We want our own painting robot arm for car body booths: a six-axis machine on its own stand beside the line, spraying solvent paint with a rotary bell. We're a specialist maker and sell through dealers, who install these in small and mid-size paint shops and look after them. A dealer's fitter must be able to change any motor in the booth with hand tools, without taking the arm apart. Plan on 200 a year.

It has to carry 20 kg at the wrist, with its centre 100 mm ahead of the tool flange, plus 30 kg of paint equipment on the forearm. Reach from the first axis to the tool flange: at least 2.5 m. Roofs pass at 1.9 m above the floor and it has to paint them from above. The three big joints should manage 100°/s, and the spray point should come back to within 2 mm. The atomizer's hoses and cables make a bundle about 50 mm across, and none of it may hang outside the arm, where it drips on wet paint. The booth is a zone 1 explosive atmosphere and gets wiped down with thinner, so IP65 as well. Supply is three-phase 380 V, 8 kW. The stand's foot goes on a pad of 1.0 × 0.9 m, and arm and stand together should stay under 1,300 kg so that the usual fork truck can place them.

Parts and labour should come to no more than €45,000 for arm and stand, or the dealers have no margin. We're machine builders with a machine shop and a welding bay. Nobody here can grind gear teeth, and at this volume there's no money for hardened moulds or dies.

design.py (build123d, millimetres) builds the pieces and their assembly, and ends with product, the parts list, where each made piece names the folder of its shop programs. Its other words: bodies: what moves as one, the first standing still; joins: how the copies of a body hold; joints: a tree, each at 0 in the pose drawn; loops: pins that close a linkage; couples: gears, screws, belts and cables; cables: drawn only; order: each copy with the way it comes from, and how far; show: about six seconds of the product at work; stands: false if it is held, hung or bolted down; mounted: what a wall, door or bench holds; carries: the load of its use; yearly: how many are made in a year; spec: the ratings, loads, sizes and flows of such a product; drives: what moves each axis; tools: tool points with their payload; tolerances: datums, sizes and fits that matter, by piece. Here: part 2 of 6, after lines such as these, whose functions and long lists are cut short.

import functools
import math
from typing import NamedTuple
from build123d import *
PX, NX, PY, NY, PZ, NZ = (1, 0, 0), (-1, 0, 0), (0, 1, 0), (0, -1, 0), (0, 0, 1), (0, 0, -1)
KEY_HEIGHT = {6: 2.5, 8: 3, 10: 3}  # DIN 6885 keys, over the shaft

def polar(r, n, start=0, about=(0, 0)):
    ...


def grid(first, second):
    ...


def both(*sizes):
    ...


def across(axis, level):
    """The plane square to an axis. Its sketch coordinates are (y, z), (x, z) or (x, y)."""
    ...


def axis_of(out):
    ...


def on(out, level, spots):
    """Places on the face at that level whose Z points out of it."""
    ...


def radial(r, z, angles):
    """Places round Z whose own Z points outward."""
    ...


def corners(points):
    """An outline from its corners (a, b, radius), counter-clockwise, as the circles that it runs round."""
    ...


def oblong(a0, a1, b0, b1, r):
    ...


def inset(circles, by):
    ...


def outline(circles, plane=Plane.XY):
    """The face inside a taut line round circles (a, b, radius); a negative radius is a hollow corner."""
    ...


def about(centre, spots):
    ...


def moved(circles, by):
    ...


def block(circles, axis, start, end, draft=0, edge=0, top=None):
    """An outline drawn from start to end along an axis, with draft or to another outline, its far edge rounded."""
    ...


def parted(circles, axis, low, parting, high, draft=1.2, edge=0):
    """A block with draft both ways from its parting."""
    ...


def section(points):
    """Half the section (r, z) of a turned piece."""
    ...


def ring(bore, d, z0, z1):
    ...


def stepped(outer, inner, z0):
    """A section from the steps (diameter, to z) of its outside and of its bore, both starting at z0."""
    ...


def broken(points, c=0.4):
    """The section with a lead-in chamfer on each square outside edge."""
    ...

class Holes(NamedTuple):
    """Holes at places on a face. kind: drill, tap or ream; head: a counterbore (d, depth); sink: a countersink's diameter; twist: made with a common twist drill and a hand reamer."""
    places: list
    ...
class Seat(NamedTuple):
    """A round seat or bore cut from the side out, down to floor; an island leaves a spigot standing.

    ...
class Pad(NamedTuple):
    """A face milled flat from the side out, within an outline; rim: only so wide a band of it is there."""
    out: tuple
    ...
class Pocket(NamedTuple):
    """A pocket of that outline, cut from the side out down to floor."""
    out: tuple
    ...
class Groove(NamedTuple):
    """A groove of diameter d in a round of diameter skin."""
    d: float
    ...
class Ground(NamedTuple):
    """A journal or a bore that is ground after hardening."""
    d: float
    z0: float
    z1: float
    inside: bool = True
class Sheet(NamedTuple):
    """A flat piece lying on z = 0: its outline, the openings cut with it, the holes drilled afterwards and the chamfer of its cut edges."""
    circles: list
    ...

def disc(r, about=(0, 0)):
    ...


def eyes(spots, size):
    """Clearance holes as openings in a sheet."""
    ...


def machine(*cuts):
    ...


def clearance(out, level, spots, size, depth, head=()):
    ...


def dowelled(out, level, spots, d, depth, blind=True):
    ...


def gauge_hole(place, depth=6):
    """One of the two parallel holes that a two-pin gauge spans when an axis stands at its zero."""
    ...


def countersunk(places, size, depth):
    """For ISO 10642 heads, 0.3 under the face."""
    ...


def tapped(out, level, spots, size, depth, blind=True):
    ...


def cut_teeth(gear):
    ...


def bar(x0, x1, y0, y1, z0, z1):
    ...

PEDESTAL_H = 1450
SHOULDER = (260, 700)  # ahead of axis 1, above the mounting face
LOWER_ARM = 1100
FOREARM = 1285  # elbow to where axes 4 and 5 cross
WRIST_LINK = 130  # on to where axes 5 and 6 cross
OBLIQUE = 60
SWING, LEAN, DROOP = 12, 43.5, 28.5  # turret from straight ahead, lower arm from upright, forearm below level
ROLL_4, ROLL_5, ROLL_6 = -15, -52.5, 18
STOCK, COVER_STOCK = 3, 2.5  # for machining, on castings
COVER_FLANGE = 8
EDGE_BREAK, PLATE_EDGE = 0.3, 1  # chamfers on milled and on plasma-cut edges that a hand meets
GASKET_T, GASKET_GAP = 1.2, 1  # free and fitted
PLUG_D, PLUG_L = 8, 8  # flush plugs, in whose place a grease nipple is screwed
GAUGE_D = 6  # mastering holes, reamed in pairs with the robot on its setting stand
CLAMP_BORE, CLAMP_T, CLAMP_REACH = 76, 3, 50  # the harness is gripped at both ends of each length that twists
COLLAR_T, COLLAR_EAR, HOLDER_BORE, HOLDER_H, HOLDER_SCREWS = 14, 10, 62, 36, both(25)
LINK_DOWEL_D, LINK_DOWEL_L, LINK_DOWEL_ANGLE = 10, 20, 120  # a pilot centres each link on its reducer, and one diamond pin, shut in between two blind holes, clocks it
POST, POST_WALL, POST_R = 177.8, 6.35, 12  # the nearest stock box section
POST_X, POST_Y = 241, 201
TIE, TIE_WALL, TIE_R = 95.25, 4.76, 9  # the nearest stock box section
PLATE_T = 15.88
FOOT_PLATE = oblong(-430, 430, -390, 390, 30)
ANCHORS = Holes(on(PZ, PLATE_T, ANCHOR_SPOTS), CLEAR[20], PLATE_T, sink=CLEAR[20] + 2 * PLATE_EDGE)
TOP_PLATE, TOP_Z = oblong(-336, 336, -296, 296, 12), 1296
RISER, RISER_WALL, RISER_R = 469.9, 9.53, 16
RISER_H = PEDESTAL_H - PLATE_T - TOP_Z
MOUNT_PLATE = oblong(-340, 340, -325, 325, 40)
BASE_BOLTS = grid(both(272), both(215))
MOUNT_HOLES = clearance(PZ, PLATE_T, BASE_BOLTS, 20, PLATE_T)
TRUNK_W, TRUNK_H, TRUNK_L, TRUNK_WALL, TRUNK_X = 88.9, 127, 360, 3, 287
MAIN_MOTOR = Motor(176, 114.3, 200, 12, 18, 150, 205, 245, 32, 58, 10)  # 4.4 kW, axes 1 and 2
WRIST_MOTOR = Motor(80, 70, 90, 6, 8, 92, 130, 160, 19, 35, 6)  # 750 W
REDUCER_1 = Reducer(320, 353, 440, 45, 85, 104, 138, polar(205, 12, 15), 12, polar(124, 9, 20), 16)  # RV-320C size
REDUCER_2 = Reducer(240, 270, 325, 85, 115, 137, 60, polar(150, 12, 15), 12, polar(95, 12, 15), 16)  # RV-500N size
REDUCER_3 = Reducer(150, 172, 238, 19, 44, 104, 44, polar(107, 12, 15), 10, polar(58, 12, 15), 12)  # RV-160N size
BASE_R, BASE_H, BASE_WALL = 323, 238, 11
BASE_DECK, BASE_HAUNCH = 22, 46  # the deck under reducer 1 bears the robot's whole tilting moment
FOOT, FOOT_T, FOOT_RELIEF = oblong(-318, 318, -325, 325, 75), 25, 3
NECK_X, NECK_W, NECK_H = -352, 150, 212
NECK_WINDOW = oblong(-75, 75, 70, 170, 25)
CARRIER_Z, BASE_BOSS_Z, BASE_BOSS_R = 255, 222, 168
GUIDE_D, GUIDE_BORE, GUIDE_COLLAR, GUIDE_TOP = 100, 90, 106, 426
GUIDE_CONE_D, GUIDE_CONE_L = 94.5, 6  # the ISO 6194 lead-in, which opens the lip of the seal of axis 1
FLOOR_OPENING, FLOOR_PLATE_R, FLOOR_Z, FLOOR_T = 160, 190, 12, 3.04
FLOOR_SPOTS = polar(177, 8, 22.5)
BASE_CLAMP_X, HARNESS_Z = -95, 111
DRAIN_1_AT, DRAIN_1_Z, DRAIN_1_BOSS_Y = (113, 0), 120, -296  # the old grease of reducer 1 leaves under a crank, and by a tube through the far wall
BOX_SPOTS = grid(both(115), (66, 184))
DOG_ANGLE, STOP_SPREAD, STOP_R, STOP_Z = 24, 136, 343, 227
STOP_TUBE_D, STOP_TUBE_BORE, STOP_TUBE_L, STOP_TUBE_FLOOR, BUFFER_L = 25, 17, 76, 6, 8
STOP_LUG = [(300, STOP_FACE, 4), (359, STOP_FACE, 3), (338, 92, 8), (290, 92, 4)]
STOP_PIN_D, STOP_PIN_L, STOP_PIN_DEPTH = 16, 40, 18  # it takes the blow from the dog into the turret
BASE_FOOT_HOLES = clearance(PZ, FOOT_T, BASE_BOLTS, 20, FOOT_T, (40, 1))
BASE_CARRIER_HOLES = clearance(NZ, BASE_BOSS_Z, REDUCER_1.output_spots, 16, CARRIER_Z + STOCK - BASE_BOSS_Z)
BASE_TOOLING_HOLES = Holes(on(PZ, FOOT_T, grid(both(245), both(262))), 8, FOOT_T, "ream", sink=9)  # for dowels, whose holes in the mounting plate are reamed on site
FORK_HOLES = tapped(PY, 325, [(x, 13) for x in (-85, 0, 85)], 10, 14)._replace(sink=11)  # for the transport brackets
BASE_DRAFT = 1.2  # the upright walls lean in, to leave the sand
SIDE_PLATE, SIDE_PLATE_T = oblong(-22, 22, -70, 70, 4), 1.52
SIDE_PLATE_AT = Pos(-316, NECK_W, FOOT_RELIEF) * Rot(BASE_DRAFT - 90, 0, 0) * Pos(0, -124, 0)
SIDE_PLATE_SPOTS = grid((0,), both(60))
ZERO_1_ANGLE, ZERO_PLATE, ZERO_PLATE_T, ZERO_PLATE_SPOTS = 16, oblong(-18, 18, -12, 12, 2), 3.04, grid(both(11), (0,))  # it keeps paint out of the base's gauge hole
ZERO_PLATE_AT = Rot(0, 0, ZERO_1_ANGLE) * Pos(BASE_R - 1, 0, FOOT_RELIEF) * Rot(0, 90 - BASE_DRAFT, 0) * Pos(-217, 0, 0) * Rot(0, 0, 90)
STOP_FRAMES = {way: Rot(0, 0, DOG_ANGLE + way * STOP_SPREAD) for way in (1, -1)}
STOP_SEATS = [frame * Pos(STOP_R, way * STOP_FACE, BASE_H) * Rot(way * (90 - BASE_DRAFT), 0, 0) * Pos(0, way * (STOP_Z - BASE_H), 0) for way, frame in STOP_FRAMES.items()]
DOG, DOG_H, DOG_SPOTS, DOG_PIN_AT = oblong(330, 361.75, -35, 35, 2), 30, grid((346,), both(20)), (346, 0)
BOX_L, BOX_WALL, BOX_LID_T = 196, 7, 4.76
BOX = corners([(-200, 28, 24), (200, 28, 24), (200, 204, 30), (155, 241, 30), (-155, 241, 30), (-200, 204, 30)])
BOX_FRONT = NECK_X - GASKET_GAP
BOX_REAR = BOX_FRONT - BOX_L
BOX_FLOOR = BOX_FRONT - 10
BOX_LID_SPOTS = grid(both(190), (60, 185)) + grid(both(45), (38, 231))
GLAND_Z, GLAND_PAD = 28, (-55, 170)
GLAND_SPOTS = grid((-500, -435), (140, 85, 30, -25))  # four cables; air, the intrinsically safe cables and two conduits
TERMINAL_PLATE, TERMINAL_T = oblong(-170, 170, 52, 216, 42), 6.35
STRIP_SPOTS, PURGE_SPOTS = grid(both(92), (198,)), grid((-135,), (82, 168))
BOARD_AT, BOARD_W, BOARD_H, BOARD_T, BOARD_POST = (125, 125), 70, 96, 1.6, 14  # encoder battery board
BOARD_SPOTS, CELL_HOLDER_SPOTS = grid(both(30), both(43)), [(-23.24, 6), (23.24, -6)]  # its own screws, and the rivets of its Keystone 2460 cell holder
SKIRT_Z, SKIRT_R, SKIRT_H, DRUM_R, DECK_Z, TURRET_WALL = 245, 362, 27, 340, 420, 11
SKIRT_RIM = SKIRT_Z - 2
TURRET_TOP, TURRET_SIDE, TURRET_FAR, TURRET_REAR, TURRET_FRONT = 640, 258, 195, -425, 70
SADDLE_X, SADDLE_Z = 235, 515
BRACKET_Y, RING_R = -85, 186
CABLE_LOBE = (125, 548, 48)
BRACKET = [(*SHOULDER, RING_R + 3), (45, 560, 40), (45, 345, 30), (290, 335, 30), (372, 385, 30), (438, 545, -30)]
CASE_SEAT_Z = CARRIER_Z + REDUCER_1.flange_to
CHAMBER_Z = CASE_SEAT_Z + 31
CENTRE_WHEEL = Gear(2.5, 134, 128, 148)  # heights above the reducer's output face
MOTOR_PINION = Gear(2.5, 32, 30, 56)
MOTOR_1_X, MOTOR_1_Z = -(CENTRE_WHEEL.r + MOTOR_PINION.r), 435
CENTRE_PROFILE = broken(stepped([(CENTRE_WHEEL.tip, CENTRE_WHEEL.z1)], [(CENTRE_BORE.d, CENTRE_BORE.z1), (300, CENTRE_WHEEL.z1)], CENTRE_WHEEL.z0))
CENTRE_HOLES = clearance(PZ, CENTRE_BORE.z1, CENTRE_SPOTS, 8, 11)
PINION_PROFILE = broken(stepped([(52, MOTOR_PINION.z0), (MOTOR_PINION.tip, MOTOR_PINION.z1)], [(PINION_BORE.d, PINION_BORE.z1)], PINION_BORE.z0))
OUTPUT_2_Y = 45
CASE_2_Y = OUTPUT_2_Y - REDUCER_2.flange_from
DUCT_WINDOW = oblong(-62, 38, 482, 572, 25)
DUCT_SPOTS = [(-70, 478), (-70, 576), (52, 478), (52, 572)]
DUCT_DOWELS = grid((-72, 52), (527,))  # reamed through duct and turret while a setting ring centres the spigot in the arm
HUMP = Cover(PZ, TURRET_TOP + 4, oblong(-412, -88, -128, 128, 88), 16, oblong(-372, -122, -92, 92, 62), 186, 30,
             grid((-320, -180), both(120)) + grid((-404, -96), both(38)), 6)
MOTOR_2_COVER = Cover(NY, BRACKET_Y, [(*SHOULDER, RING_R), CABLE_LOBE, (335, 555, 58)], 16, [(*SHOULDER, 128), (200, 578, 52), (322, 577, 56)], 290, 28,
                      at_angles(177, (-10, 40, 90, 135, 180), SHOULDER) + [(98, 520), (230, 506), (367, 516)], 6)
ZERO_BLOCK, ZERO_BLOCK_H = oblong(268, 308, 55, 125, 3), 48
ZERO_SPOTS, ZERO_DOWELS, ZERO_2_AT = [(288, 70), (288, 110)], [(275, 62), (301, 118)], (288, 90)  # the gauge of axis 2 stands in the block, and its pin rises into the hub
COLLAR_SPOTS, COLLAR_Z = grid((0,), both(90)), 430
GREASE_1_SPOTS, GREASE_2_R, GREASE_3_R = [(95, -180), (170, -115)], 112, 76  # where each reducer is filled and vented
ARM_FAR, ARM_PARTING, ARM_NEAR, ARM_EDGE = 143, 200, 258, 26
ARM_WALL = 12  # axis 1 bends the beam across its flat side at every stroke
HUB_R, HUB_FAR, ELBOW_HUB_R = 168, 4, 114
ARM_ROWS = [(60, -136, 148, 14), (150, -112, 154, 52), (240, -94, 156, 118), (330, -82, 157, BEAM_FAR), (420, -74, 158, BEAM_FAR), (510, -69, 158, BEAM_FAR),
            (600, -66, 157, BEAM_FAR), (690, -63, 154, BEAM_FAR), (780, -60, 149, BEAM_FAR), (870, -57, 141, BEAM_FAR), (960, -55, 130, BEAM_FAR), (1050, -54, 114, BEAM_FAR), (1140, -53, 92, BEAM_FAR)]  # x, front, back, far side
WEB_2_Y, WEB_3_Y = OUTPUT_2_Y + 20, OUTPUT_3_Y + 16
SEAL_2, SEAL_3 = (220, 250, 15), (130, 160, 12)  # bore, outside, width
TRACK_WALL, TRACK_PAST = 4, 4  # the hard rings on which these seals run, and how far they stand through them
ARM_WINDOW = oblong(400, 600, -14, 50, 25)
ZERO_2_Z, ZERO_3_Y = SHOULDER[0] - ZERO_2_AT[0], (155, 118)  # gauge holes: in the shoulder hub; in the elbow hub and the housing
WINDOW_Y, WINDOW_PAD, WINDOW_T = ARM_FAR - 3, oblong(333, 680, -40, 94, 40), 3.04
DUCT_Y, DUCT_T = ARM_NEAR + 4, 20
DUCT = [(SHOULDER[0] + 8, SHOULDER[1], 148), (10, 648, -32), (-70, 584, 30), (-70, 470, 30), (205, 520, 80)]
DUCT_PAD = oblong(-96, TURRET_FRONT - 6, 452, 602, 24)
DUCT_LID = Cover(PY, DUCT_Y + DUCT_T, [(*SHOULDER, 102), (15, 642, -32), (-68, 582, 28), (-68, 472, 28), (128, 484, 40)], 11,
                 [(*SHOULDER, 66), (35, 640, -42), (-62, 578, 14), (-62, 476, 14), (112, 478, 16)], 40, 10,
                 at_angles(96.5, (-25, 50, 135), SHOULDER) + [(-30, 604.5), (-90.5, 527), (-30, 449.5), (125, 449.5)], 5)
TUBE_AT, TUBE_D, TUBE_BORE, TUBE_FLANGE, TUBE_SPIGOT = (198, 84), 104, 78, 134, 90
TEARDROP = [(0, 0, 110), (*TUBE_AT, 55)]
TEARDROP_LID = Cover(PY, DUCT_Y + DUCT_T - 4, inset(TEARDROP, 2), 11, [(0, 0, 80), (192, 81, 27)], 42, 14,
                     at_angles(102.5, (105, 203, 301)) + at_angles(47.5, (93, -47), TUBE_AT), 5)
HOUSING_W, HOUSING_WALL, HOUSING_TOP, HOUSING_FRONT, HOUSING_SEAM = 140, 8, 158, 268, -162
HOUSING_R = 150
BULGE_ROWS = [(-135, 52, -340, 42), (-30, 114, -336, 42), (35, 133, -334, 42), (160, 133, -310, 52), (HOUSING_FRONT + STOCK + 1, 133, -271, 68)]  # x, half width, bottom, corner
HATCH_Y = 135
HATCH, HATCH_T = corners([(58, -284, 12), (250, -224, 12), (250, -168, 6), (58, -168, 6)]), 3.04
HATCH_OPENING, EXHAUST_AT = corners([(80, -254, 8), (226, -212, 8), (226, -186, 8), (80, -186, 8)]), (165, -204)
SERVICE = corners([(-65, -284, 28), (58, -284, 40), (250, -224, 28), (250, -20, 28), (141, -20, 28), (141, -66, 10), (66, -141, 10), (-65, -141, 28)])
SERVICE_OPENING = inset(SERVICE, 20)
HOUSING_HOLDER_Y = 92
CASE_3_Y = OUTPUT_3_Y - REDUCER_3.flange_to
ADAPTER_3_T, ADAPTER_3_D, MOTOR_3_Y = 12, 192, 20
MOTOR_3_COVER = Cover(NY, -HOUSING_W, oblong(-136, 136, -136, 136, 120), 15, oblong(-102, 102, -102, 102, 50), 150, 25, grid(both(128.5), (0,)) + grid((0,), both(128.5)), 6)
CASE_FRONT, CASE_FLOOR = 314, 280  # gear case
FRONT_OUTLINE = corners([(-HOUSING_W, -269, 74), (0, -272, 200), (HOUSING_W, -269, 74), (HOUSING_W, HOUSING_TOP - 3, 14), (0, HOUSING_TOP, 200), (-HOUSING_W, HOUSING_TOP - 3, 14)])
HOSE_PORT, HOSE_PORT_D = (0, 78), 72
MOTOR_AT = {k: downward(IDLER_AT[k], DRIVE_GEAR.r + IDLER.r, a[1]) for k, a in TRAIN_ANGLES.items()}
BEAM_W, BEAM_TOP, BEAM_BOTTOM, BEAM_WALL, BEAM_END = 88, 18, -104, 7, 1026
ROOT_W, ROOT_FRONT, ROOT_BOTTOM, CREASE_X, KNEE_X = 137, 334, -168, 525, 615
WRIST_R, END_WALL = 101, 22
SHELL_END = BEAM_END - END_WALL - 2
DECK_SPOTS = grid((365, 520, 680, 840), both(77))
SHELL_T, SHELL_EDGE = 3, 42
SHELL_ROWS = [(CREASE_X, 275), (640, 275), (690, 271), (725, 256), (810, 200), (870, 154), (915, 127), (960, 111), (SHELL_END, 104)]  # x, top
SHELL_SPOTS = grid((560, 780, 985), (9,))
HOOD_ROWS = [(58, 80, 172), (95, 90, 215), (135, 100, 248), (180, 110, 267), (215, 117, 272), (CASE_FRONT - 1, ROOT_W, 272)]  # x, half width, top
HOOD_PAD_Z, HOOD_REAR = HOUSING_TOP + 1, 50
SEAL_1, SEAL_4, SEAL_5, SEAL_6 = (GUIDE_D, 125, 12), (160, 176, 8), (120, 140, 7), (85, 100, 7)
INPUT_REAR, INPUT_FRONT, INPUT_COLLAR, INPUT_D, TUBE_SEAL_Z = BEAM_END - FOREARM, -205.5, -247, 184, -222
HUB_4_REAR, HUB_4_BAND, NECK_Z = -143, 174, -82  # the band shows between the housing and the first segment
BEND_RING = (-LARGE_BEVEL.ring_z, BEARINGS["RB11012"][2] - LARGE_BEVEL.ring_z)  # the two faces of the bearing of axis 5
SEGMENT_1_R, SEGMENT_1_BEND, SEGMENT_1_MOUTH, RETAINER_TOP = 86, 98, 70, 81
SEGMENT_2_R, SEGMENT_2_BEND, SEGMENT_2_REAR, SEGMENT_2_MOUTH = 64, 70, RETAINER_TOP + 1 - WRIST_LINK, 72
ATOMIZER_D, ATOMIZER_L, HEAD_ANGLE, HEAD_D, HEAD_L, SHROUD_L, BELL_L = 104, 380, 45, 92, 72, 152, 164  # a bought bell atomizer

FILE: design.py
LINER_D, LINER_BORE, LINER_BEND, LINER_LEG = 69.2, 62, 45, 38  # the liner and its two bends keep the hoses off the gears
O_RING, O_RING_Z = (65, 2.5), 31.5  # one at each end of a bend runs in the ground bore of a bevel gear, squeezed by 12%
O_RING_GROOVE = Groove(65.6, LINER_D, O_RING_Z - 1.6, O_RING_Z + 1.6)
LINER_PROFILE = stepped([(84.2, INPUT_REAR + 11.2), (LINER_D, -LINER_LEG - 0.5)], [(LINER_BORE, -LINER_LEG - 0.5)], INPUT_REAR + 8.2)
GUIDE_PROFILE = broken(ring(0, 84.08, 0, 8))
GUIDE_SPOTS = [(0, 0)] + polar(20, 6)

# ---------------------------------------------------------------- The links' places
AXIAL, FLIP = Rot(0, 90, 0), Rot(180, 0, 0)  # a turned piece laid along X, with its own X downward; end for end
TO_NEAR = Rot(-90, 0, 0)  # a turned piece laid along Y
BASE = Pos(0, 0, PEDESTAL_H) * Rot(0, 0, 180)
TURRET = BASE * Rot(0, 0, SWING)
SHOULDER_AXIS = TURRET * Pos(SHOULDER[0], 0, SHOULDER[1])
ARM = SHOULDER_AXIS * Rot(0, LEAN - 90, 0)
ELBOW = ARM * Pos(LOWER_ARM, 0, 0) * Rot(0, 90 - LEAN + DROOP, 0)
WRIST = ELBOW * Pos(FOREARM, 0, 0)
LINK_4 = WRIST * Rot(ROLL_4, 0, 0)
AXIS_5 = LINK_4 * Rot(0, OBLIQUE, 0)
LINK_5 = AXIS_5 * Rot(ROLL_5, 0, 0)
AXIS_6 = LINK_5 * Pos(WRIST_LINK, 0, 0) * Rot(0, -OBLIQUE, 0)
LINK_6 = AXIS_6 * Rot(ROLL_6, 0, 0)
HEAD = LINK_6 * Pos(ATOMIZER_L, 0, 0) * Rot(0, HEAD_ANGLE, 0)


# ---------------------------------------------------------------- Castings as they leave the sand: (outside, core)
def turned(profile):
    with BuildPart() as piece:
        revolve(section(profile), Axis.Z)
    return piece.part


@functools.cache
def base_casting():
    with BuildPart() as outside:
        add(block(FOOT, "Z", FOOT_RELIEF, FOOT_T, 2, 4))
        add(block(disc(BASE_R), "Z", FOOT_RELIEF, BASE_H, BASE_DRAFT, 6))
        add(block(oblong(NECK_X - 8, -200, -NECK_W, NECK_W, 10), "Z", FOOT_RELIEF, NECK_H, BASE_DRAFT, 5))
        add(block(disc(BASE_BOSS_R), "Z", BASE_H - 1, CARRIER_Z + STOCK, 3))
        for spot in BASE_BOLTS:
            add(block(disc(36, spot), "Z", FOOT_RELIEF, -STOCK, 5))
        for way, foot in ((1, NECK_H - 20), (-1, FOOT_RELIEF)):
            add(STOP_FRAMES[way] * block(corners([(x, way * y, r) for x, y, r in STOP_LUG[::way]]), "Z", BASE_H, foot, -BASE_DRAFT))
        add(ZERO_PLATE_AT * bar(-30, 30, -13, 30, 0, 5), mode=Mode.SUBTRACT)
    with BuildPart() as core:
        wall, ceiling = BASE_R - BASE_WALL, BASE_H - BASE_DECK
        revolve(section([(0, -60), (FLOOR_OPENING, -60), (FLOOR_OPENING, 30), (FLOOR_PLATE_R + 5, 30), (FLOOR_PLATE_R + 35, 15), (wall - 12, 15), (wall, 27), (wall - 4, ceiling - BASE_HAUNCH),
                         (wall - 14, ceiling - 12), (wall - 26, ceiling), (BASE_BOSS_R - 8, ceiling), (BASE_BOSS_R - 18, BASE_BOSS_Z - STOCK),
                         (GUIDE_D / 2 - STOCK, BASE_BOSS_Z - STOCK), (GUIDE_D / 2 - STOCK, CARRIER_Z + 50), (0, CARRIER_Z + 50)]), Axis.Z)
        add(block(oblong(NECK_X + 22, -200, -NECK_W + 16, NECK_W - 16, 12), "Z", 18, NECK_H - 12))
        add(block(disc(14, (0, DRAIN_1_Z)), "Y", DRAIN_1_BOSS_Y, -BASE_R), mode=Mode.SUBTRACT)
        add(block(NECK_WINDOW, "X", -300, NECK_X - 10))
        add(block(oblong(NECK_X - 50, NECK_X - STOCK, -NECK_W - 15, NECK_W + 15, 5), "Z", -10, BASE_H - 10))
    return outside.part, core.part


def turret_plan(by=0):
    return inset([(TURRET_REAR + TURRET_SIDE - 1, 1, TURRET_SIDE - 1), (TURRET_REAR + TURRET_FAR - 1, -1, TURRET_FAR - 1), (5, 30 - TURRET_FAR, 30), (TURRET_FRONT - 30, 0, 30), (TURRET_FRONT - 36, TURRET_SIDE - 30, 30)], by)


def turret_walls(by):
    """The cable box, the saddle under the hub and the bracket of axis 2, all less a wall of by."""
    box_side = corners([(-460, 300, 30), (TURRET_FRONT + 30, 300, 30), (TURRET_FRONT + 30, 600, 30), (-40, TURRET_TOP, 200), (-460, TURRET_TOP, 30)])
    with BuildPart() as box:
        add(block(turret_plan(by), "Z", DECK_Z - 28, TURRET_TOP + 20))
        add(block(turret_plan(by), "Z", DECK_Z - 28, DECK_Z - 95 + by, top=inset([(-60, 1, 235), (-105, -1, 190), (5, -161, 30), (TURRET_FRONT - 30, 0, 30), (TURRET_FRONT - 36, 206, 30)], by)))
        add(parted(inset(box_side, by), "Y", -300, 0, 300), mode=Mode.INTERSECT)
    with BuildPart() as walls:
        add(box.part)
        add(block(inset(oblong(0, SADDLE_X, 360, SADDLE_Z, 30), by), "Y", -by, TURRET_SIDE - 22 - by, 1.2, 14 - by))
        add(block(inset(BRACKET, by), "Y", -by, BRACKET_Y - STOCK + by + STOCK * bool(by), 1.5))
    return walls.part


@functools.cache
def turret_casting():
    t, roof = TURRET_WALL, DECK_Z - TURRET_WALL - 1
    with BuildSketch(Plane.XZ) as drum:
        with BuildLine():
            Polyline((DRUM_R, 325), (DRUM_R, DECK_Z + 10), (0, DECK_Z + 10), (0, SKIRT_RIM), (SKIRT_R, SKIRT_RIM), (SKIRT_R, SKIRT_Z + SKIRT_H))
            RadiusArc((SKIRT_R, SKIRT_Z + SKIRT_H), (DRUM_R, 325), 75)
        make_face()
    with BuildPart() as outside:
        revolve(drum.sketch, Axis.Z)
        add(parted(oblong(-400, 400, 200, DECK_Z + 6, 20), "Y", -400, 0, 400), mode=Mode.INTERSECT)
        add(turret_walls(0))
        add(block(inset(HUMP.flange, -3), "Z", TURRET_TOP - 20, HUMP.level + STOCK))
        add(block(DUCT_PAD, "Y", TURRET_SIDE - 20, DUCT_Y - GASKET_GAP + STOCK, 2))
    with BuildPart() as skirt:
        revolve(section([(0, SKIRT_Z - 60), (SKIRT_R + 12, SKIRT_Z - 60), (SKIRT_R + 12, SKIRT_RIM), (SKIRT_R - 14, SKIRT_RIM), (SKIRT_R - 14, SKIRT_Z + 24), (DRUM_R - t, 305), (DRUM_R - t, roof - 14),
                         (DRUM_R - t - 14, roof), (240, roof), (228, roof - 12), (228, CASE_SEAT_Z - STOCK), (0, CASE_SEAT_Z - STOCK)]), Axis.Z)
        add(block(disc(64, (MOTOR_1_X, 0)), "Z", CHAMBER_Z - t, DECK_Z), mode=Mode.SUBTRACT)
        add(Rot(0, 0, DOG_ANGLE) * block(oblong(331, SKIRT_R - 6, -38, 38, 6), "Z", SKIRT_RIM, SKIRT_Z + 45), mode=Mode.SUBTRACT)
        revolve(section([(0, CASE_SEAT_Z - 10), (REDUCER_1.case / 2 - STOCK, CASE_SEAT_Z - 10), (REDUCER_1.case / 2 - STOCK, CHAMBER_Z), (217, CHAMBER_Z), (217, roof), (SEAL_1[1] / 2 + 14, roof),
                         (SEAL_1[1] / 2 + 14, roof - STOCK), (GUIDE_D / 2 + 1, roof - STOCK), (GUIDE_D / 2 + 1, DECK_Z + 30), (0, DECK_Z + 30)]), Axis.Z)
        add(block(disc(MAIN_MOTOR.pilot / 2 - STOCK, (MOTOR_1_X, 0)), "Z", CHAMBER_Z, MOTOR_1_Z + 20))
    with BuildPart() as core:
        add(turret_walls(t))
        add([bar(-300, 300, -400, 400, 200, DECK_Z), block(disc(DRUM_R), "Z", 200, DECK_Z)], mode=Mode.SUBTRACT)
        add(block(disc(122, (MOTOR_1_X, 0)), "Z", DECK_Z - 1, MOTOR_1_Z + STOCK, 10), mode=Mode.SUBTRACT)
        add(block(disc(SEAL_1[1] / 2 + 14), "Z", DECK_Z - 1, DECK_Z + 8, 10), mode=Mode.SUBTRACT)
        add([block(disc(12, spot), "Z", DECK_Z - 1, COLLAR_Z, 10) for spot in COLLAR_SPOTS], mode=Mode.SUBTRACT)
        add(block(disc(RING_R - 8, SHOULDER), "Y", 10, BRACKET_Y - 10), mode=Mode.SUBTRACT)
        add(block(inset(HUMP.flange, -3), "Z", TURRET_TOP - 20, TURRET_TOP), mode=Mode.SUBTRACT)
        add(block(inset(DUCT_PAD, -2), "Y", TURRET_SIDE - 22, DUCT_Y), mode=Mode.SUBTRACT)
        add(skirt.part)
        for spot in MOTOR_2_COVER.spots[-3:]:
            add(block(disc(10, spot), "Y", BRACKET_Y + 22, BRACKET_Y), mode=Mode.SUBTRACT)
        add(block(HUMP.opening, "Z", TURRET_TOP - 40, HUMP.level + STOCK))
        add(block(inset(HUMP.flange, -12), "Z", HUMP.level + STOCK, HUMP.level + 45))
        add(block(DUCT_WINDOW, "Y", TURRET_SIDE - 40, DUCT_Y + 40))
        add(block(disc(25, CABLE_LOBE[:2]), "Y", -40, BRACKET_Y - 40))
    with BuildPart() as bore:
        add(block(disc(REDUCER_2.case / 2 - STOCK, SHOULDER), "Y", 40, CASE_2_Y - STOCK))
        add(block(disc(REDUCER_2.flange / 2 - STOCK + 1, SHOULDER), "Y", CASE_2_Y - STOCK, BRACKET_Y - 40))
    return outside.part, core.part, bore.part


def beam_section(x, front, back, far, by):
    lean = math.tan(math.radians(2))
    near, far, r = ARM_NEAR - by, far + by, ARM_EDGE - by
    points = [(far, front + by + lean * (ARM_PARTING - far), r), (ARM_PARTING, front + by, 300), (near, front + by + lean * (near - ARM_PARTING), r),
              (near, back - by - lean * (near - ARM_PARTING), r), (ARM_PARTING, back - by, 300), (far, back - by - lean * (ARM_PARTING - far), r)]
    return outline(corners(points), across("X", x))


def beam(by):
    with BuildPart() as piece:
        loft([beam_section(*row, by) for row in ARM_ROWS[:4]])
        loft([beam_section(*row, by) for row in ARM_ROWS[3:]])
    return piece.part


@functools.cache
def arm_casting():
    t, elbow = ARM_WALL, (LOWER_ARM, 0)
    with BuildPart() as outside:
        add(beam(0))
        add(block(disc(HUB_R), "Y", ARM_PARTING, HUB_FAR, 1.1, 5))
        add(block(disc(HUB_R), "Y", ARM_PARTING, ARM_NEAR + 1 + STOCK, 1.5, 8))
        add(block(disc(ELBOW_HUB_R, elbow), "Y", ARM_PARTING, ARM_NEAR + 1 + STOCK, 1.5, 6))
        add(block(disc(ELBOW_HUB_R, elbow), "Y", ARM_PARTING, ARM_FAR - 1 - STOCK, 1.5, 4))
        add(block(WINDOW_PAD, "Y", ARM_FAR + 12, WINDOW_Y - STOCK, 2))
    with BuildPart() as core:
        add(beam(t) & bar(0, LOWER_ARM, 0, 300, -200, 200))
        add(block(disc(HUB_R - t - 3), "Y", WEB_2_Y + STOCK, ARM_NEAR))
        add(block(disc(ELBOW_HUB_R - t - 2, elbow), "Y", ARM_FAR, ARM_NEAR))
        add(block(disc(ELBOW_HUB_R, elbow), "Y", ARM_FAR - 10, WEB_3_Y + STOCK), mode=Mode.SUBTRACT)
        add(block(disc(HUB_R), "Y", 0, WEB_2_Y + STOCK), mode=Mode.SUBTRACT)
        add(block(disc(10, (ZERO_2_AT[1], ZERO_2_Z)), "X", -HUB_R, 20 - HUB_R), mode=Mode.SUBTRACT)
        for (bore, d, width), about, r in ((SEAL_2, (0, 0), HUB_R), (SEAL_3, elbow, ELBOW_HUB_R)):
            add(block(disc(r, about), "Y", ARM_NEAR - width - 5, ARM_NEAR + 10), mode=Mode.SUBTRACT)
            add(block(disc(d / 2 - 5, about), "Y", ARM_NEAR - width - 10, ARM_NEAR + 45))
        add(block(ARM_WINDOW, "Y", ARM_PARTING, ARM_FAR - 45))
    recess = block(disc(REDUCER_2.case / 2 + 8), "Y", -30, OUTPUT_2_Y - 3 - STOCK, 2)
    return outside.part, core.part, recess


def bulge(by):
    """The room of the wrist motors, under the elbow."""
    lean = math.tan(math.radians(1.5))
    with BuildPart() as piece:
        loft([outline(corners([(by - w, bottom + by + lean * w, r - by), (0, bottom + by, 200), (w - by, bottom + by + lean * w, r - by), (w - by, -60, 3), (by - w, -60, 3)]), across("X", x + by * (x < 0)))
              for x, w, bottom, r in BULGE_ROWS], ruled=True)
    return piece.part


def housing_side(by=0):
    front = HOUSING_FRONT + 40
    return inset([(0, HOUSING_TOP - HOUSING_R, HOUSING_R), (-110, HOUSING_SEAM + 40, 40), (front, HOUSING_SEAM + 20, 20), (front, HOUSING_TOP - 20, 20)], by)


@functools.cache
def housing_casting():
    t, front = HOUSING_WALL, HOUSING_FRONT + STOCK
    with BuildPart() as outside:
        add(parted(housing_side(), "Y", -HOUSING_W, 0, HOUSING_W, edge=12))
        add(bulge(0) & parted(oblong(BULGE_ROWS[0][0], 400, -400, 0, 5), "Y", -HOUSING_W, 0, HOUSING_W))
        add(block(disc(HOUSING_R - 14), "Y", 0, HOUSING_W + STOCK, 1))
        add(block(disc(TUBE_FLANGE / 2 + 2, TUBE_AT), "Y", HOUSING_W - 20, HOUSING_W + STOCK, 1))
        add(block(inset(MOTOR_3_COVER.flange, -2), "Y", 20 - HOUSING_W, -HOUSING_W - STOCK, 2))
        add(block(inset(HATCH, -1), "Y", HATCH_Y - 25, HATCH_Y + STOCK, 2))
        add(block(inset(SERVICE, -3), "Y", 60 - HATCH_Y, -HOUSING_W - STOCK, 1.5))
        add(parted(oblong(140, front + 10, HOUSING_TOP - 15, HOOD_PAD_Z + STOCK, 5), "Y", -72, 0, 72))
        add(bar(front, 400, -200, 200, -400, 200), mode=Mode.SUBTRACT)
    with BuildPart() as core:
        add(parted(housing_side(t), "Y", t - HOUSING_W, 0, HOUSING_W - t, edge=5))
        add(bulge(t))
        add(bar(HOUSING_FRONT - 26, 400, -200, 200, -400, 200), mode=Mode.SUBTRACT)
        add(block(disc(REDUCER_3.flange / 2 + 11), "Y", CASE_3_Y - ADAPTER_3_T - 26, HOUSING_W), mode=Mode.SUBTRACT)
        add(block(disc(TUBE_FLANGE / 2 + 2, TUBE_AT), "Y", HOUSING_W - 19, HOUSING_W), mode=Mode.SUBTRACT)
        add(block(inset(MOTOR_3_COVER.flange, -2), "Y", 20 - HOUSING_W, -HOUSING_W), mode=Mode.SUBTRACT)
        add(block(inset(HATCH, -1), "Y", HATCH_Y - 11, HOUSING_W), mode=Mode.SUBTRACT)
        add(block(inset(SERVICE, -1), "Y", 11 - HATCH_Y, -HOUSING_W), mode=Mode.SUBTRACT)
        add(block(oblong(140, 280, -80, 80, 20), "Z", HOUSING_TOP - 20, HOUSING_TOP), mode=Mode.SUBTRACT)
        add(block(moved(oblong(-34, 54, -12, 12, 8), (TUBE_AT[0], HOUSING_HOLDER_Y)), "Z", TUBE_AT[1] + HOLDER_H, HOUSING_TOP), mode=Mode.SUBTRACT)
        add(block(disc(10, (0, ZERO_3_Y[1])), "Z", REDUCER_3.flange / 2, HOUSING_TOP), mode=Mode.SUBTRACT)
        add(block(disc(ADAPTER_3_D / 2 - STOCK), "Y", 0, HOUSING_W))
        add(block(disc(REDUCER_3.flange / 2 - STOCK + 1), "Y", CASE_3_Y - ADAPTER_3_T + STOCK, HOUSING_W + 40))
        add(block(MOTOR_3_COVER.opening, "Y", 0, -HOUSING_W - 40))
        add(block(disc(TUBE_BORE / 2, TUBE_AT), "Y", 0, HOUSING_W + 40))
        add(block(HATCH_OPENING, "Y", 0, HOUSING_W + 40))
        add(block(SERVICE_OPENING, "Y", 0, -HOUSING_W - 40))
        half = WRIST_MOTOR.square / 2 + 3
        for y, z in MOTOR_AT.values():
            add(block(oblong(y - half, y + half, z - half, z + half, 10), "X", 200, front + 1))
        add(block(disc(HOSE_PORT_D / 2 + 6, HOSE_PORT), "X", 200, front + 1))
        add(block(oblong(-150, 150, -285, 170, 30), "X", front, front + 40))
    return outside.part, core.part


def trough(by):
    """The forearm's beam, less a wall of by."""
    rise, w = BEAM_W * math.tan(math.radians(1.5)), BEAM_W - by
    rows = [(CASE_FRONT + 8, ROOT_BOTTOM - 3, 9), (KNEE_X, BEAM_BOTTOM - 1, 24), (BEAM_END - 8, BEAM_BOTTOM + 1, 26)]
    top = BEAM_TOP + STOCK
    with BuildPart() as piece:
        loft([outline(corners([(-w, bottom + by + rise, r - by), (0, bottom + by, 200), (w, bottom + by + rise, r - by), (w, top - by, 1), (0, top + rise - by, 200), (-w, top - by, 1)]), across("X", x))
              for x, bottom, r in rows], ruled=True)
    return piece.part


def flare(by=0):
    """The plan of the forearm's sides, as (x, y) from the root to the wrist."""
    return [(CASE_FRONT, ROOT_W + by), (ROOT_FRONT + 6, ROOT_W + by), (CREASE_X, BEAM_W + by), (SHELL_END, BEAM_W + by)]


@functools.cache
def forearm_casting():
    rear, end = CASE_FRONT - STOCK, BEAM_END + STOCK
    with BuildPart() as wing:
        add(parted(corners([(CASE_FRONT + 8, ROOT_BOTTOM - 3.5, 4), (CREASE_X, -126, 4), (CREASE_X, -113, 4), (CASE_FRONT + 8, ROOT_BOTTOM + 10, 4)]), "Y", -ROOT_W, 0, ROOT_W, 1))
        extrude(Face(Wire.make_polygon([(x, way * y, -200) for way, side in ((-1, flare(-1)), (1, flare(-1)[::-1])) for x, y in side])), 200, dir=PZ, mode=Mode.INTERSECT)
    with BuildPart() as outside:
        add(trough(0))
        add(wing.part)
        add(parted(oblong(rear - 10, ROOT_FRONT + 3, -290, 180, 5), "Y", -ROOT_W - 1, 0, ROOT_W + 1, 1) & block(inset(FRONT_OUTLINE, HOUSING_W - ROOT_W), "X", rear, 400))
        add(Pos(BEAM_END, 0, 0) * AXIAL * turned([(0, -END_WALL - 4), (WRIST_R, -END_WALL - 1), (WRIST_R, STOCK), (0, STOCK)]))
    with BuildPart() as core:
        add(trough(BEAM_WALL))
        for x, y in DECK_SPOTS + [(x, way * 77) for x, _ in SHELL_SPOTS for way in (1, -1)]:
            add(block(oblong(x - 11, x + 11, y - 7, y + 17, 5) if y > 0 else oblong(x - 11, x + 11, y - 17, y + 7, 5), "Z", -22, BEAM_TOP + 10), mode=Mode.SUBTRACT)
        add(block(oblong(ROOT_FRONT + 6, BEAM_END - 24, -70, 70, 12), "Z", 0, BEAM_TOP + 60))
        add(bar(ROOT_FRONT + 4, BEAM_END - END_WALL, -120, 120, BEAM_TOP + STOCK, WRIST_R + 8))
        add(bar(BEAM_END - END_WALL, BEAM_END + 60, -200, 200, -200, 200), mode=Mode.SUBTRACT)
        add(bar(0, ROOT_FRONT + 4, -200, 200, -300, 200), mode=Mode.SUBTRACT)
        add(block(disc(HOSE_PORT_D / 2), "X", BEAM_END - 40, end + 1))
        add(block(disc(WRIST_R + 10), "X", end, end + 40))
        add(block(disc(HOSE_PORT_D / 2, HOSE_PORT), "X", rear - 1, ROOT_FRONT + 10))
        add(block(oblong(-150, 150, -285, 170, 30), "X", rear, rear - 40))
    return outside.part, core.part


def elbow_of(r, bend, rear, front, angle):
    """A round bar along X from rear to the origin, which bends there about Y by angle and runs on to front."""
    run = bend * math.tan(math.radians(abs(angle) / 2))
    with BuildPart() as piece:
        extrude(outline(disc(r), across("X", rear)), -run - rear, dir=PX)
        revolve(outline(disc(r), across("X", -run)), Axis((-run, 0, -math.copysign(bend, angle)), (0, angle, 0)), abs(angle))
        add(Rot(0, angle, 0) * block(disc(r), "X", run, front))
    return piece.part


def segment_1_casting():
    rear, mouth, turn = NECK_Z - STOCK, SEGMENT_1_MOUTH + STOCK, Rot(0, OBLIQUE, 0)
    with BuildPart() as outside:
        add(elbow_of(SEGMENT_1_R, SEGMENT_1_BEND, rear, mouth, OBLIQUE))
    with BuildPart() as core:
        add(elbow_of(72, SEGMENT_1_BEND, rear - 1, mouth, OBLIQUE))
        add(turn * block(disc(90), "X", 45, mouth + 1), mode=Mode.SUBTRACT)
        add(turn * AXIAL * turned(stepped([(121, BEND_RING[0] + STOCK), (129, mouth), (190, mouth + 25)], [(0, mouth + 25)], 35)))
        add(block(disc(92), "X", rear - 25, rear))
    return outside.part, core.part


def segment_2_casting():
    rear, mouth = SEGMENT_2_REAR - STOCK, SEGMENT_2_MOUTH + STOCK
    with BuildPart() as core:
        add(elbow_of(52, SEGMENT_2_BEND, rear - 1, mouth + 1, -OBLIQUE))
        add(block(disc(68), "X", rear - 20, rear))
        add(Rot(0, -OBLIQUE, 0) * block(disc(68), "X", mouth, mouth + 20))
    return elbow_of(SEGMENT_2_R, SEGMENT_2_BEND, rear, mouth, -OBLIQUE), core.part


def cover_casting(cover):
    axis, wall = axis_of(cover.out), cover.wall
    with BuildPart() as outside:
        add(block(cover.flange, axis, cover.at(-COVER_STOCK), cover.at(COVER_FLANGE), 2))
        add(block(inset(cover.flange, cover.rim), axis, cover.at(COVER_FLANGE), cover.at(cover.height), edge=cover.edge, top=cover.top))
    with BuildPart() as core:
        add(block(cover.opening, axis, cover.at(COVER_FLANGE), cover.at(cover.height - wall), edge=cover.edge - wall, top=inset(cover.top, wall)))
        add(block(cover.opening, axis, cover.at(COVER_FLANGE), cover.at(-COVER_STOCK - 20)))
    return outside.part, core.part


def duct_casting(plan, pad, lid, about, seal, windows):
    """A flat cable duct whose spigot carries the ring that runs in a lip seal of the lower arm."""
    spigot, r = ARM_NEAR - seal[2] - TRACK_PAST, seal[0] / 2 - TRACK_WALL
    with BuildPart() as outside:
        add(block(plan, "Y", DUCT_Y + 1, lid.level - 1, 3, 4))
        add(block(lid.flange, "Y", lid.level - 6, lid.level + COVER_STOCK, 3))
        add(block(pad, "Y", DUCT_Y + 1, DUCT_Y - COVER_STOCK, 3))
        add(block(disc(r + STOCK, about), "Y", DUCT_Y + 1, spigot, 2))
    with BuildPart() as core:
        add(block(lid.opening, "Y", DUCT_Y + 8, lid.level + 25))
        for window in windows:
            add(block(window, "Y", DUCT_Y + 9, spigot - 20))
        add(block(disc(r - 6, about), "Y", DUCT_Y - 2, spigot - 20))
    return outside.part, core.part


@functools.cache
def shoulder_duct_casting():
    return duct_casting(DUCT, DUCT_PAD, DUCT_LID, SHOULDER, SEAL_2, [DUCT_WINDOW, disc(80, SHOULDER)])


@functools.cache
def elbow_duct_casting():
    return duct_casting(TEARDROP, disc(TUBE_D / 2 + 1, TUBE_AT), TEARDROP_LID, (0, 0), SEAL_3, [disc(36, TUBE_AT), disc(54)])

@functools.cache
def box_casting():
    rear = BOX_REAR - STOCK
    with BuildPart() as outside:
        add(block(BOX, "X", rear, BOX_FRONT + STOCK, 1.2, 8))
        add(block(oblong(*GLAND_PAD, GLAND_Z - STOCK - 1, GLAND_Z + 20, 8), "X", rear, -405, 1))
    with BuildPart() as core:
        add(block(inset(BOX, BOX_WALL), "X", BOX_REAR + 16, BOX_FLOOR, 1.2, 5))
        add(bar(rear, -400, *GLAND_PAD, 0, GLAND_Z + 14), mode=Mode.SUBTRACT)
        add(block(inset(BOX, 19), "X", BOX_REAR + 20, rear - 30))
        add(block(NECK_WINDOW, "X", BOX_FLOOR - 5, BOX_FRONT + 30))
    return outside.part, core.part


# ---------------------------------------------------------------- Formed covers
def smooth(rows, count):
    """Rows at even steps of their first size, on a curve through the given ones that never overshoots them."""
    rates = [[(v - u) / (b[0] - a[0]) for u, v in zip(a, b)] for a, b in zip(rows, rows[1:])]
    slopes = [rates[0], *([2 * p * q / (p + q) if p * q > 0 else 0 for p, q in zip(a, b)] for a, b in zip(rates, rates[1:])), rates[-1]]
    out = []
    for i in range(count):
        x = rows[0][0] + (rows[-1][0] - rows[0][0]) * i / (count - 1)
        k = max(j for j in range(len(rows) - 1) if rows[j][0] <= x)
        h = rows[k + 1][0] - rows[k][0]
        t = (x - rows[k][0]) / h
        row = [(1 + 2 * t) * (1 - t) ** 2 * a + t * (1 - t) ** 2 * h * p + t * t * (3 - 2 * t) * b + t * t * (t - 1) * h * q for a, b, p, q in zip(rows[k], rows[k + 1], slopes[k], slopes[k + 1])]
        rate = [6 * t * (t - 1) * (a - b) / h + (1 - t) * (1 - 3 * t) * p + t * (3 * t - 2) * q for a, b, p, q in zip(rows[k], rows[k + 1], slopes[k], slopes[k + 1])]
        out.append((row, rate))
    return out


def arch(x, half, top, wide, high, bottom, lean=0, roof=3):
    """A section across X with flat sides, a pitched roof and elliptic shoulders."""
    drop = (half - wide) * math.tan(math.radians(roof))
    edges = [Edge.make_line((x, -half - lean, bottom), (x, half + lean, bottom))]
    for way in (1, -1):
        a, b, c = Vector(x, way * half, top - drop - high), Vector(x, way * half, top - drop), Vector(x, way * (half - wide), top - drop)
        shoulder = Edge.make_bezier(a, b - Vector(0, 0, wide * math.tan(math.radians(roof))), c, weights=[1, math.sqrt(0.5), 1])
        edges += [Edge.make_line((x, way * (half + lean), bottom), a), shoulder, Edge.make_line(c, (x, 0, top))]
    return Face(Wire([edges[k] for k in (0, 1, 2, 3, 6, 5, 4)]))


def shell_body(by, past=0):
    """The paint cover as a solid, less a wall of by, and running on past its open ends."""
    edge = lambda x: SHELL_EDGE + 30 * max(0, (x - 800) / 200) ** 1.5
    side, top = flare(SHELL_T - by), SHELL_ROWS[0][1] - by
    with BuildPart() as piece:
        loft([arch(x - past * (x == CASE_FRONT), y, top, SHELL_EDGE - by, SHELL_EDGE - by, -past) for x, y in side[:3]], ruled=True)
        rows = [arch(x, side[-1][1], z - by * math.hypot(1, rate[1]), edge(x) - by, edge(x) * math.hypot(1, rate[1]) ** 0.5 - by * math.hypot(1, rate[1]), -past) for (x, z), rate in smooth(SHELL_ROWS, 21)]
        loft(rows)
        if past:
            extrude(rows[-1], past, dir=PX)
    return piece.part


def hood_body(by, past=0):
    """The fairing behind the paint cover, as a solid."""
    rows = []
    for (x, half, top), rate in smooth([(HOOD_ROWS[0][0] - 30, HOOD_ROWS[0][1] - 8, HOOD_ROWS[0][2] - 35), *HOOD_ROWS], 16):
        side, thick, edge = by * math.hypot(1, rate[1]), by * math.hypot(1, rate[2]), SHELL_EDGE + 1.3 * by * rate[1] * rate[2]
        rows.append(arch(x, half - side, top - thick, edge - side, edge - thick, 70 - past, (top - 110) * math.tan(math.radians(3)), 0))
    with BuildPart() as piece:
        loft(rows)
        if past:
            extrude(rows[-1], past, dir=PX)
    return piece.part


# ---------------------------------------------------------------- Pieces: pedestal
def cast(outside, *cores):
    add(outside)
    add(list(cores), mode=Mode.SUBTRACT)


def cut_from(sheet):
    with BuildSketch() as blank:
        add(outline(sheet.circles))
        for opening in sheet.openings:
            add(outline(opening), mode=Mode.SUBTRACT)
    with BuildPart() as piece:
        extrude(blank.sketch, sheet.t, dir=PZ)
        if sheet.edge:
            chamfer(piece.faces().filter_by(Axis.Z).edges(), sheet.edge)
        machine(*sheet.drilled)
    return piece.part


class BoxTube(NamedTuple):
    """Rectangular hollow section, sawn square, along Z from z = 0."""
    w: float
    h: float
    wall: float
    r: float
    length: float
    drilled: list = []


def sawn_from(tube):
    with BuildSketch() as walls:
        RectangleRounded(tube.w, tube.h, tube.r)
        RectangleRounded(tube.w - 2 * tube.wall, tube.h - 2 * tube.wall, tube.r - tube.wall, mode=Mode.SUBTRACT)
    with BuildPart() as piece:
        extrude(walls.sketch, tube.length)
        machine(*tube.drilled)
    return piece.part


POST_SPOTS = grid(both(POST_X), both(POST_Y))
TIE_VENT = [Holes(on(PX, TIE / 2, [(0, 40)]), 6, TIE_WALL)]
POST_TUBE = BoxTube(POST, POST, POST_WALL, POST_R, TOP_Z - 2 * PLATE_T)
LONG_TIE = BoxTube(TIE, TIE, TIE_WALL, TIE_R, 2 * POST_X - POST, TIE_VENT)
SHORT_TIE = BoxTube(TIE, TIE, TIE_WALL, TIE_R, 2 * POST_Y - POST, TIE_VENT)
RISER_TUBE = BoxTube(RISER, RISER, RISER_WALL, RISER_R, RISER_H)
TRUNK_SPOTS = grid((-14,), (292, 237, 182, 127)) + grid((8,), (320, 265, 210, 155))  # where the supply lines leave it
TRUNK = BoxTube(TRUNK_W, TRUNK_H, TRUNK_WALL, 6, TRUNK_L, [Holes(on(PX, TRUNK_W / 2, TRUNK_SPOTS), 20, TRUNK_WALL)])
FOOT_SHEET = Sheet(FOOT_PLATE, PLATE_T, [disc(120), *(disc(25, spot) for spot in POST_SPOTS)], [ANCHORS], PLATE_EDGE)  # with drains under the posts
TOP_SHEET = Sheet(TOP_PLATE, PLATE_T, [disc(180)], edge=PLATE_EDGE)
MOUNT_SHEET = Sheet(MOUNT_PLATE, PLATE_T, [disc(200)], [MOUNT_HOLES], PLATE_EDGE)


def make_foot_plate():
    return cut_from(FOOT_SHEET)


def make_post():
    return sawn_from(POST_TUBE)


def make_long_tie():
    return sawn_from(LONG_TIE)


def make_short_tie():
    return sawn_from(SHORT_TIE)


def make_top_plate():
    return cut_from(TOP_SHEET)


def make_riser():
    return sawn_from(RISER_TUBE)


def make_cable_trunk():
    return sawn_from(TRUNK)


def make_mounting_plate():
    return cut_from(MOUNT_SHEET)


# ---------------------------------------------------------------- Pieces: base and connection box
STOP_THREADS = Holes(STOP_SEATS, 8, 17, "tap", True)
ZERO_PLATE_THREADS = Holes([ZERO_PLATE_AT * Pos(spot) for spot in ZERO_PLATE_SPOTS], 4, 7, "tap", True)
DRAIN_1_WALL = BASE_R - (DRAIN_1_Z - FOOT_RELIEF) * math.tan(math.radians(BASE_DRAFT))
DRAIN_1_PORT, DRAIN_1_OUTLET = tapped(NZ, BASE_BOSS_Z, [DRAIN_1_AT], PLUG_D, CARRIER_Z + STOCK - BASE_BOSS_Z, False), tapped(NY, -DRAIN_1_WALL, [(0, DRAIN_1_Z)], PLUG_D, DRAIN_1_WALL + DRAIN_1_BOSS_Y, False)
BASE_DOWEL_HOLE = dowelled(PZ, CARRIER_Z, REDUCER_1.dowel_spots, LINK_DOWEL_D, LINK_DOWEL_L / 2)
SIDE_PLATE_THREADS = Holes([SIDE_PLATE_AT * Pos(spot) for spot in SIDE_PLATE_SPOTS], 4, 9, "tap", True)
BASE_CLAMP_THREADS = tapped(NZ, BASE_BOSS_Z, grid((BASE_CLAMP_X,), both(CLAMP_REACH)), 6, 13)
BASE_CUTS = [
    Seat(NZ, 0, STOCK + 1, 80, BASE_BOLTS, open=True),
    Seat(NZ, FLOOR_Z, FLOOR_Z, 2 * FLOOR_PLATE_R + 2, cored=2 * FLOOR_OPENING),
    Seat(NZ, BASE_BOSS_Z, STOCK + 1, 290, cored=GUIDE_D - 2 * STOCK),
    tapped(NZ, FLOOR_Z, FLOOR_SPOTS, 6, 12),
    BASE_CARRIER_HOLES, BASE_CLAMP_THREADS, DRAIN_1_PORT,
    Seat(PZ, CARRIER_Z, STOCK + 1, 2 * BASE_BOSS_R + 4, island=REDUCER_1.bore - 0.05, open=True),
    Seat(PZ, BASE_BOSS_Z - 1, 40, GUIDE_D, cored=GUIDE_D - 2 * STOCK, fit=True),
    BASE_FOOT_HOLES, BASE_DOWEL_HOLE,
    Pad(NX, NECK_X, oblong(-NECK_W - 2, NECK_W + 2, 0, NECK_H + 2, 3)), tapped(NX, NECK_X, BOX_SPOTS, 8, 16)]
BASE_JIG_HOLES = [BASE_TOOLING_HOLES, FORK_HOLES, FORK_HOLES._replace(places=[Rot(0, 0, 180) * place for place in FORK_HOLES.places]), SIDE_PLATE_THREADS,
                  STOP_THREADS, ZERO_PLATE_THREADS, gauge_hole(ZERO_PLATE_AT), DRAIN_1_OUTLET]


def make_base():
    with BuildPart() as piece:
        cast(*base_casting())
        machine(*BASE_CUTS, *BASE_JIG_HOLES)
    return piece.part


GUIDE_SEAT = Ground(GUIDE_D + 0.07, BASE_BOSS_Z, CARRIER_Z + STOCK, False)
GUIDE_TRACK = Ground(GUIDE_D - 0.04, GUIDE_SEAT.z1 + 2, GUIDE_TOP - GUIDE_CONE_L, False)  # hardened where the seal of axis 1 runs
GUIDE_TUBE_PROFILE = broken(stepped([(GUIDE_COLLAR, BASE_BOSS_Z), (GUIDE_SEAT.d, GUIDE_SEAT.z1)], [], BASE_BOSS_Z - 6) + stepped([(GUIDE_TRACK.d, GUIDE_TRACK.z1)], [], GUIDE_TRACK.z0)
                            + [(GUIDE_CONE_D / 2, GUIDE_TOP), (GUIDE_BORE / 2, GUIDE_TOP), (GUIDE_BORE / 2, BASE_BOSS_Z - 6)], 1)


def make_guide_tube():
    with BuildPart() as piece:
        revolve(section(GUIDE_TUBE_PROFILE), Axis.Z)
    return piece.part


FLOOR_SHEET = Sheet(disc(FLOOR_PLATE_R), FLOOR_T, eyes(FLOOR_SPOTS, 6))
FLOOR_GASKET = Sheet(disc(FLOOR_PLATE_R), GASKET_T, [disc(FLOOR_OPENING + 2), *eyes(FLOOR_SPOTS, 6)])
SIDE_SHEET = Sheet(SIDE_PLATE, SIDE_PLATE_T, eyes(SIDE_PLATE_SPOTS, 4))
ZERO_SHEET = Sheet(ZERO_PLATE, ZERO_PLATE_T, eyes(ZERO_PLATE_SPOTS, 4))
NECK_GASKET = Sheet(oblong(-135, 135, 48, 200, 15), GASKET_T, [NECK_WINDOW, *eyes(BOX_SPOTS, 8)])
BOX_LID = Sheet(BOX, BOX_LID_T, eyes(BOX_LID_SPOTS, 5))
BOX_GASKET = Sheet(BOX, GASKET_T, [inset(BOX, 19), *eyes(BOX_LID_SPOTS, 5)])
BOARD_POSTS = [(BOARD_AT[0] + a, BOARD_AT[1] + b) for a, b in BOARD_SPOTS]
EARTH_SPOT = (0, 60)
TERMINAL_SHEET = Sheet(TERMINAL_PLATE, TERMINAL_T, [inset(NECK_WINDOW, 2), *eyes(BOX_SPOTS, 8)],
                       [tapped(PZ, TERMINAL_T, STRIP_SPOTS + PURGE_SPOTS + [EARTH_SPOT], 5, TERMINAL_T, False), Holes(on(PZ, TERMINAL_T, BOARD_POSTS), 4.2, TERMINAL_T)])


def make_floor_plate():
    return cut_from(FLOOR_SHEET)


def make_floor_gasket():
    return cut_from(FLOOR_GASKET)


def make_side_plate():
    return cut_from(SIDE_SHEET)


def make_zero_plate():
    return cut_from(ZERO_SHEET)


def make_neck_gasket():
    return cut_from(NECK_GASKET)


def make_box_lid():
    return cut_from(BOX_LID)


def make_box_gasket():
    return cut_from(BOX_GASKET)


def make_terminal_plate():
    return cut_from(TERMINAL_SHEET)


GLAND_THREADS = tapped(NZ, GLAND_Z, GLAND_SPOTS, 25, 14, False)  # M25 x 1.5 cable glands
BOX_CUTS = [
    Pad(NX, BOX_REAR, BOX, 19), tapped(NX, BOX_REAR, BOX_LID_SPOTS, 5, 12),
    Pad(PX, BOX_FRONT, BOX), clearance(PX, BOX_FRONT, BOX_SPOTS, 8, BOX_FRONT - BOX_FLOOR),
    Pad(NZ, GLAND_Z, oblong(BOX_REAR - 3, -402, GLAND_PAD[0] - 3, GLAND_PAD[1] + 3, 3), stock=4), GLAND_THREADS]


def make_connection_box():
    with BuildPart() as piece:
        cast(*box_casting())
        machine(*BOX_CUTS)
    return piece.part


BOARD = Sheet(oblong(*both(-BOARD_W / 2, -BOARD_H / 2), 2), BOARD_T, [disc(1.6, spot) for spot in BOARD_SPOTS] + [disc(1.32, spot) for spot in CELL_HOLDER_SPOTS])


def make_battery_board():
    return cut_from(BOARD)


STOP_TUBE_PROFILE = broken(ring(0, STOP_TUBE_D, 0, STOP_TUBE_L))
STOP_TUBE_HOLE = clearance(PZ, STOP_TUBE_L, [(0, 0)], 8, STOP_TUBE_L, (STOP_TUBE_BORE, STOP_TUBE_L - STOP_TUBE_FLOOR))


def make_stop_tube():
    with BuildPart() as piece:
        revolve(section(STOP_TUBE_PROFILE), Axis.Z)
        machine(STOP_TUBE_HOLE)
    return piece.part


# ---------------------------------------------------------------- Pieces: turret and axes 1 and 2
MOTOR_1_AT, SEAL_1_Z, ZERO_Z = (MOTOR_1_X, 0), DECK_Z, DECK_Z + 2
DOG_AT = Rot(0, 0, DOG_ANGLE) * Pos(0, 0, SKIRT_Z)
ZERO_CUTS = [Pocket(PZ, ZERO_Z, 5, inset(ZERO_BLOCK, -5)), tapped(PZ, ZERO_Z, ZERO_SPOTS, 6, 9.6), dowelled(PZ, ZERO_Z, ZERO_DOWELS, 6, 8.5)]
COLLAR_HOLES = countersunk(on(NZ, DECK_Z - TURRET_WALL - 1, COLLAR_SPOTS), 5, COLLAR_Z - DECK_Z + TURRET_WALL + 1)
TURRET_CUTS = [
    Pocket(NZ, SKIRT_Z, STOCK, [(*tuple((DOG_AT * Pos(x, y)).position)[:2], r) for x, y, r in inset(DOG, -7)]),
    Seat(NZ, CASE_SEAT_Z, STOCK + 1, 460, cored=REDUCER_1.case - 2 * STOCK, open=True),
    Seat(NZ, CHAMBER_Z + 1, 35, REDUCER_1.case + 0.05, cored=REDUCER_1.case - 2 * STOCK, fit=True, mouth=CHAMBER_Z + 1 - CASE_SEAT_Z),
    Seat(NZ, SEAL_1_Z, 16, SEAL_1[1], cored=GUIDE_D + 2, fit=True, mouth=15),
    tapped(NZ, CASE_SEAT_Z, REDUCER_1.case_spots, 12, 23),
    Holes([DOG_AT * Pos(spot) * FLIP for spot in DOG_SPOTS], 10, 16, "tap", True), Holes([DOG_AT * Pos(DOG_PIN_AT) * FLIP], STOP_PIN_D - 0.02, STOP_PIN_DEPTH, "ream", True),
    Pad(PZ, HUMP.level, inset(HUMP.flange, -3), 24), HUMP.threads,
    Pocket(PZ, MOTOR_1_Z, STOCK + 1, moved(oblong(*both(-90.5, -90.5), 32), MOTOR_1_AT)),
    Seat(PZ, MOTOR_1_Z - 8, 8, MAIN_MOTOR.pilot + 0.05, (MOTOR_1_AT,), cored=MAIN_MOTOR.pilot - 2 * STOCK, fit=True, mouth=8),
    tapped(PZ, MOTOR_1_Z, about(MOTOR_1_AT, MAIN_MOTOR.spots), 12, 20),
    *ZERO_CUTS,
    Pad(PY, DUCT_Y - GASKET_GAP, DUCT_PAD), tapped(PY, DUCT_Y - GASKET_GAP, DUCT_SPOTS, 6, 14), dowelled(PY, DUCT_Y - GASKET_GAP, DUCT_DOWELS, 6, 9),
    Pocket(NY, BRACKET_Y, STOCK + 1, inset(MOTOR_2_COVER.flange, -4)), MOTOR_2_COVER.threads,
    Seat(NY, CASE_2_Y, CASE_2_Y - BRACKET_Y, REDUCER_2.flange + 0.5, (SHOULDER,), cored=REDUCER_2.case - 2 * STOCK, rough=REDUCER_2.flange - 4),
    Seat(NY, 1, 42, REDUCER_2.case + 0.05, (SHOULDER,), cored=REDUCER_2.case - 2 * STOCK, fit=True, mouth=1 - CASE_2_Y),
    tapped(NY, CASE_2_Y, about(SHOULDER, REDUCER_2.case_spots), 12, 26)]

GREASE_1 = tapped(PZ, DECK_Z + 4, GREASE_1_SPOTS, PLUG_D, 16.5, False)
TURRET_GAUGE = gauge_hole(radial(DRUM_R, 372, (ZERO_1_ANGLE,))[0])


def make_turret():
    with BuildPart() as piece:
        cast(*turret_casting())
        machine(*TURRET_CUTS, COLLAR_HOLES, GREASE_1, TURRET_GAUGE)
    return piece.part


def make_centre_wheel():
    with BuildPart() as piece:
        revolve(section(CENTRE_PROFILE), Axis.Z)
        cut_teeth(CENTRE_WHEEL)
        machine(CENTRE_HOLES)
    return piece.part


def key_of(shaft, w, z0, z1, over=0):
    """A DIN 6885 key on the +X side of a shaft, or with over, its way in the hub."""
    return bar(0, shaft / 2 + KEY_HEIGHT[w] + over, -w / 2, w / 2, z0, z1)


def make_motor_pinion():
    with BuildPart() as piece:
        revolve(section(PINION_PROFILE), Axis.Z)
        cut_teeth(MOTOR_PINION)
        add(key_of(MAIN_MOTOR.shaft, MAIN_MOTOR.key, 0, MOTOR_PINION.z1, 0.3), mode=Mode.SUBTRACT)
    return piece.part


DOG_HOLES = clearance(NZ, -DOG_H, DOG_SPOTS, 10, DOG_H, (17.5, 11))
DOG_PIN_HOLE = dowelled(NZ, -DOG_H, [DOG_PIN_AT], STOP_PIN_D + 0.03, DOG_H, False)
ZERO_HOLES = clearance(PZ, ZERO_BLOCK_H, ZERO_SPOTS, 6, ZERO_BLOCK_H, (11, 16))
ZERO_PIN_HOLES = [dowelled(NZ, 0, ZERO_DOWELS, 6.02, 9), dowelled(PZ, ZERO_BLOCK_H, [ZERO_2_AT], GAUGE_D, 18)]


def make_stop_dog():
    with BuildPart() as piece:
        extrude(outline(DOG), DOG_H, dir=NZ)
        machine(DOG_HOLES, DOG_PIN_HOLE)
    return piece.part


def make_zero_block():
    with BuildPart() as piece:
        extrude(outline(ZERO_BLOCK), ZERO_BLOCK_H, dir=PZ)
        machine(ZERO_HOLES, *ZERO_PIN_HOLES)
    return piece.part


def adapter_profile(reducer, motor, t, d, back):
    """A cup between a reducer's flange (z = 0) and its motor (z = -back)."""
    floor = reducer.flange_to - reducer.length - 2
    return broken(stepped([(d, -t), (reducer.flange, 0)], [(motor.pilot + 0.05, floor), (reducer.case + 0.05, 0)], -back), 0.6)
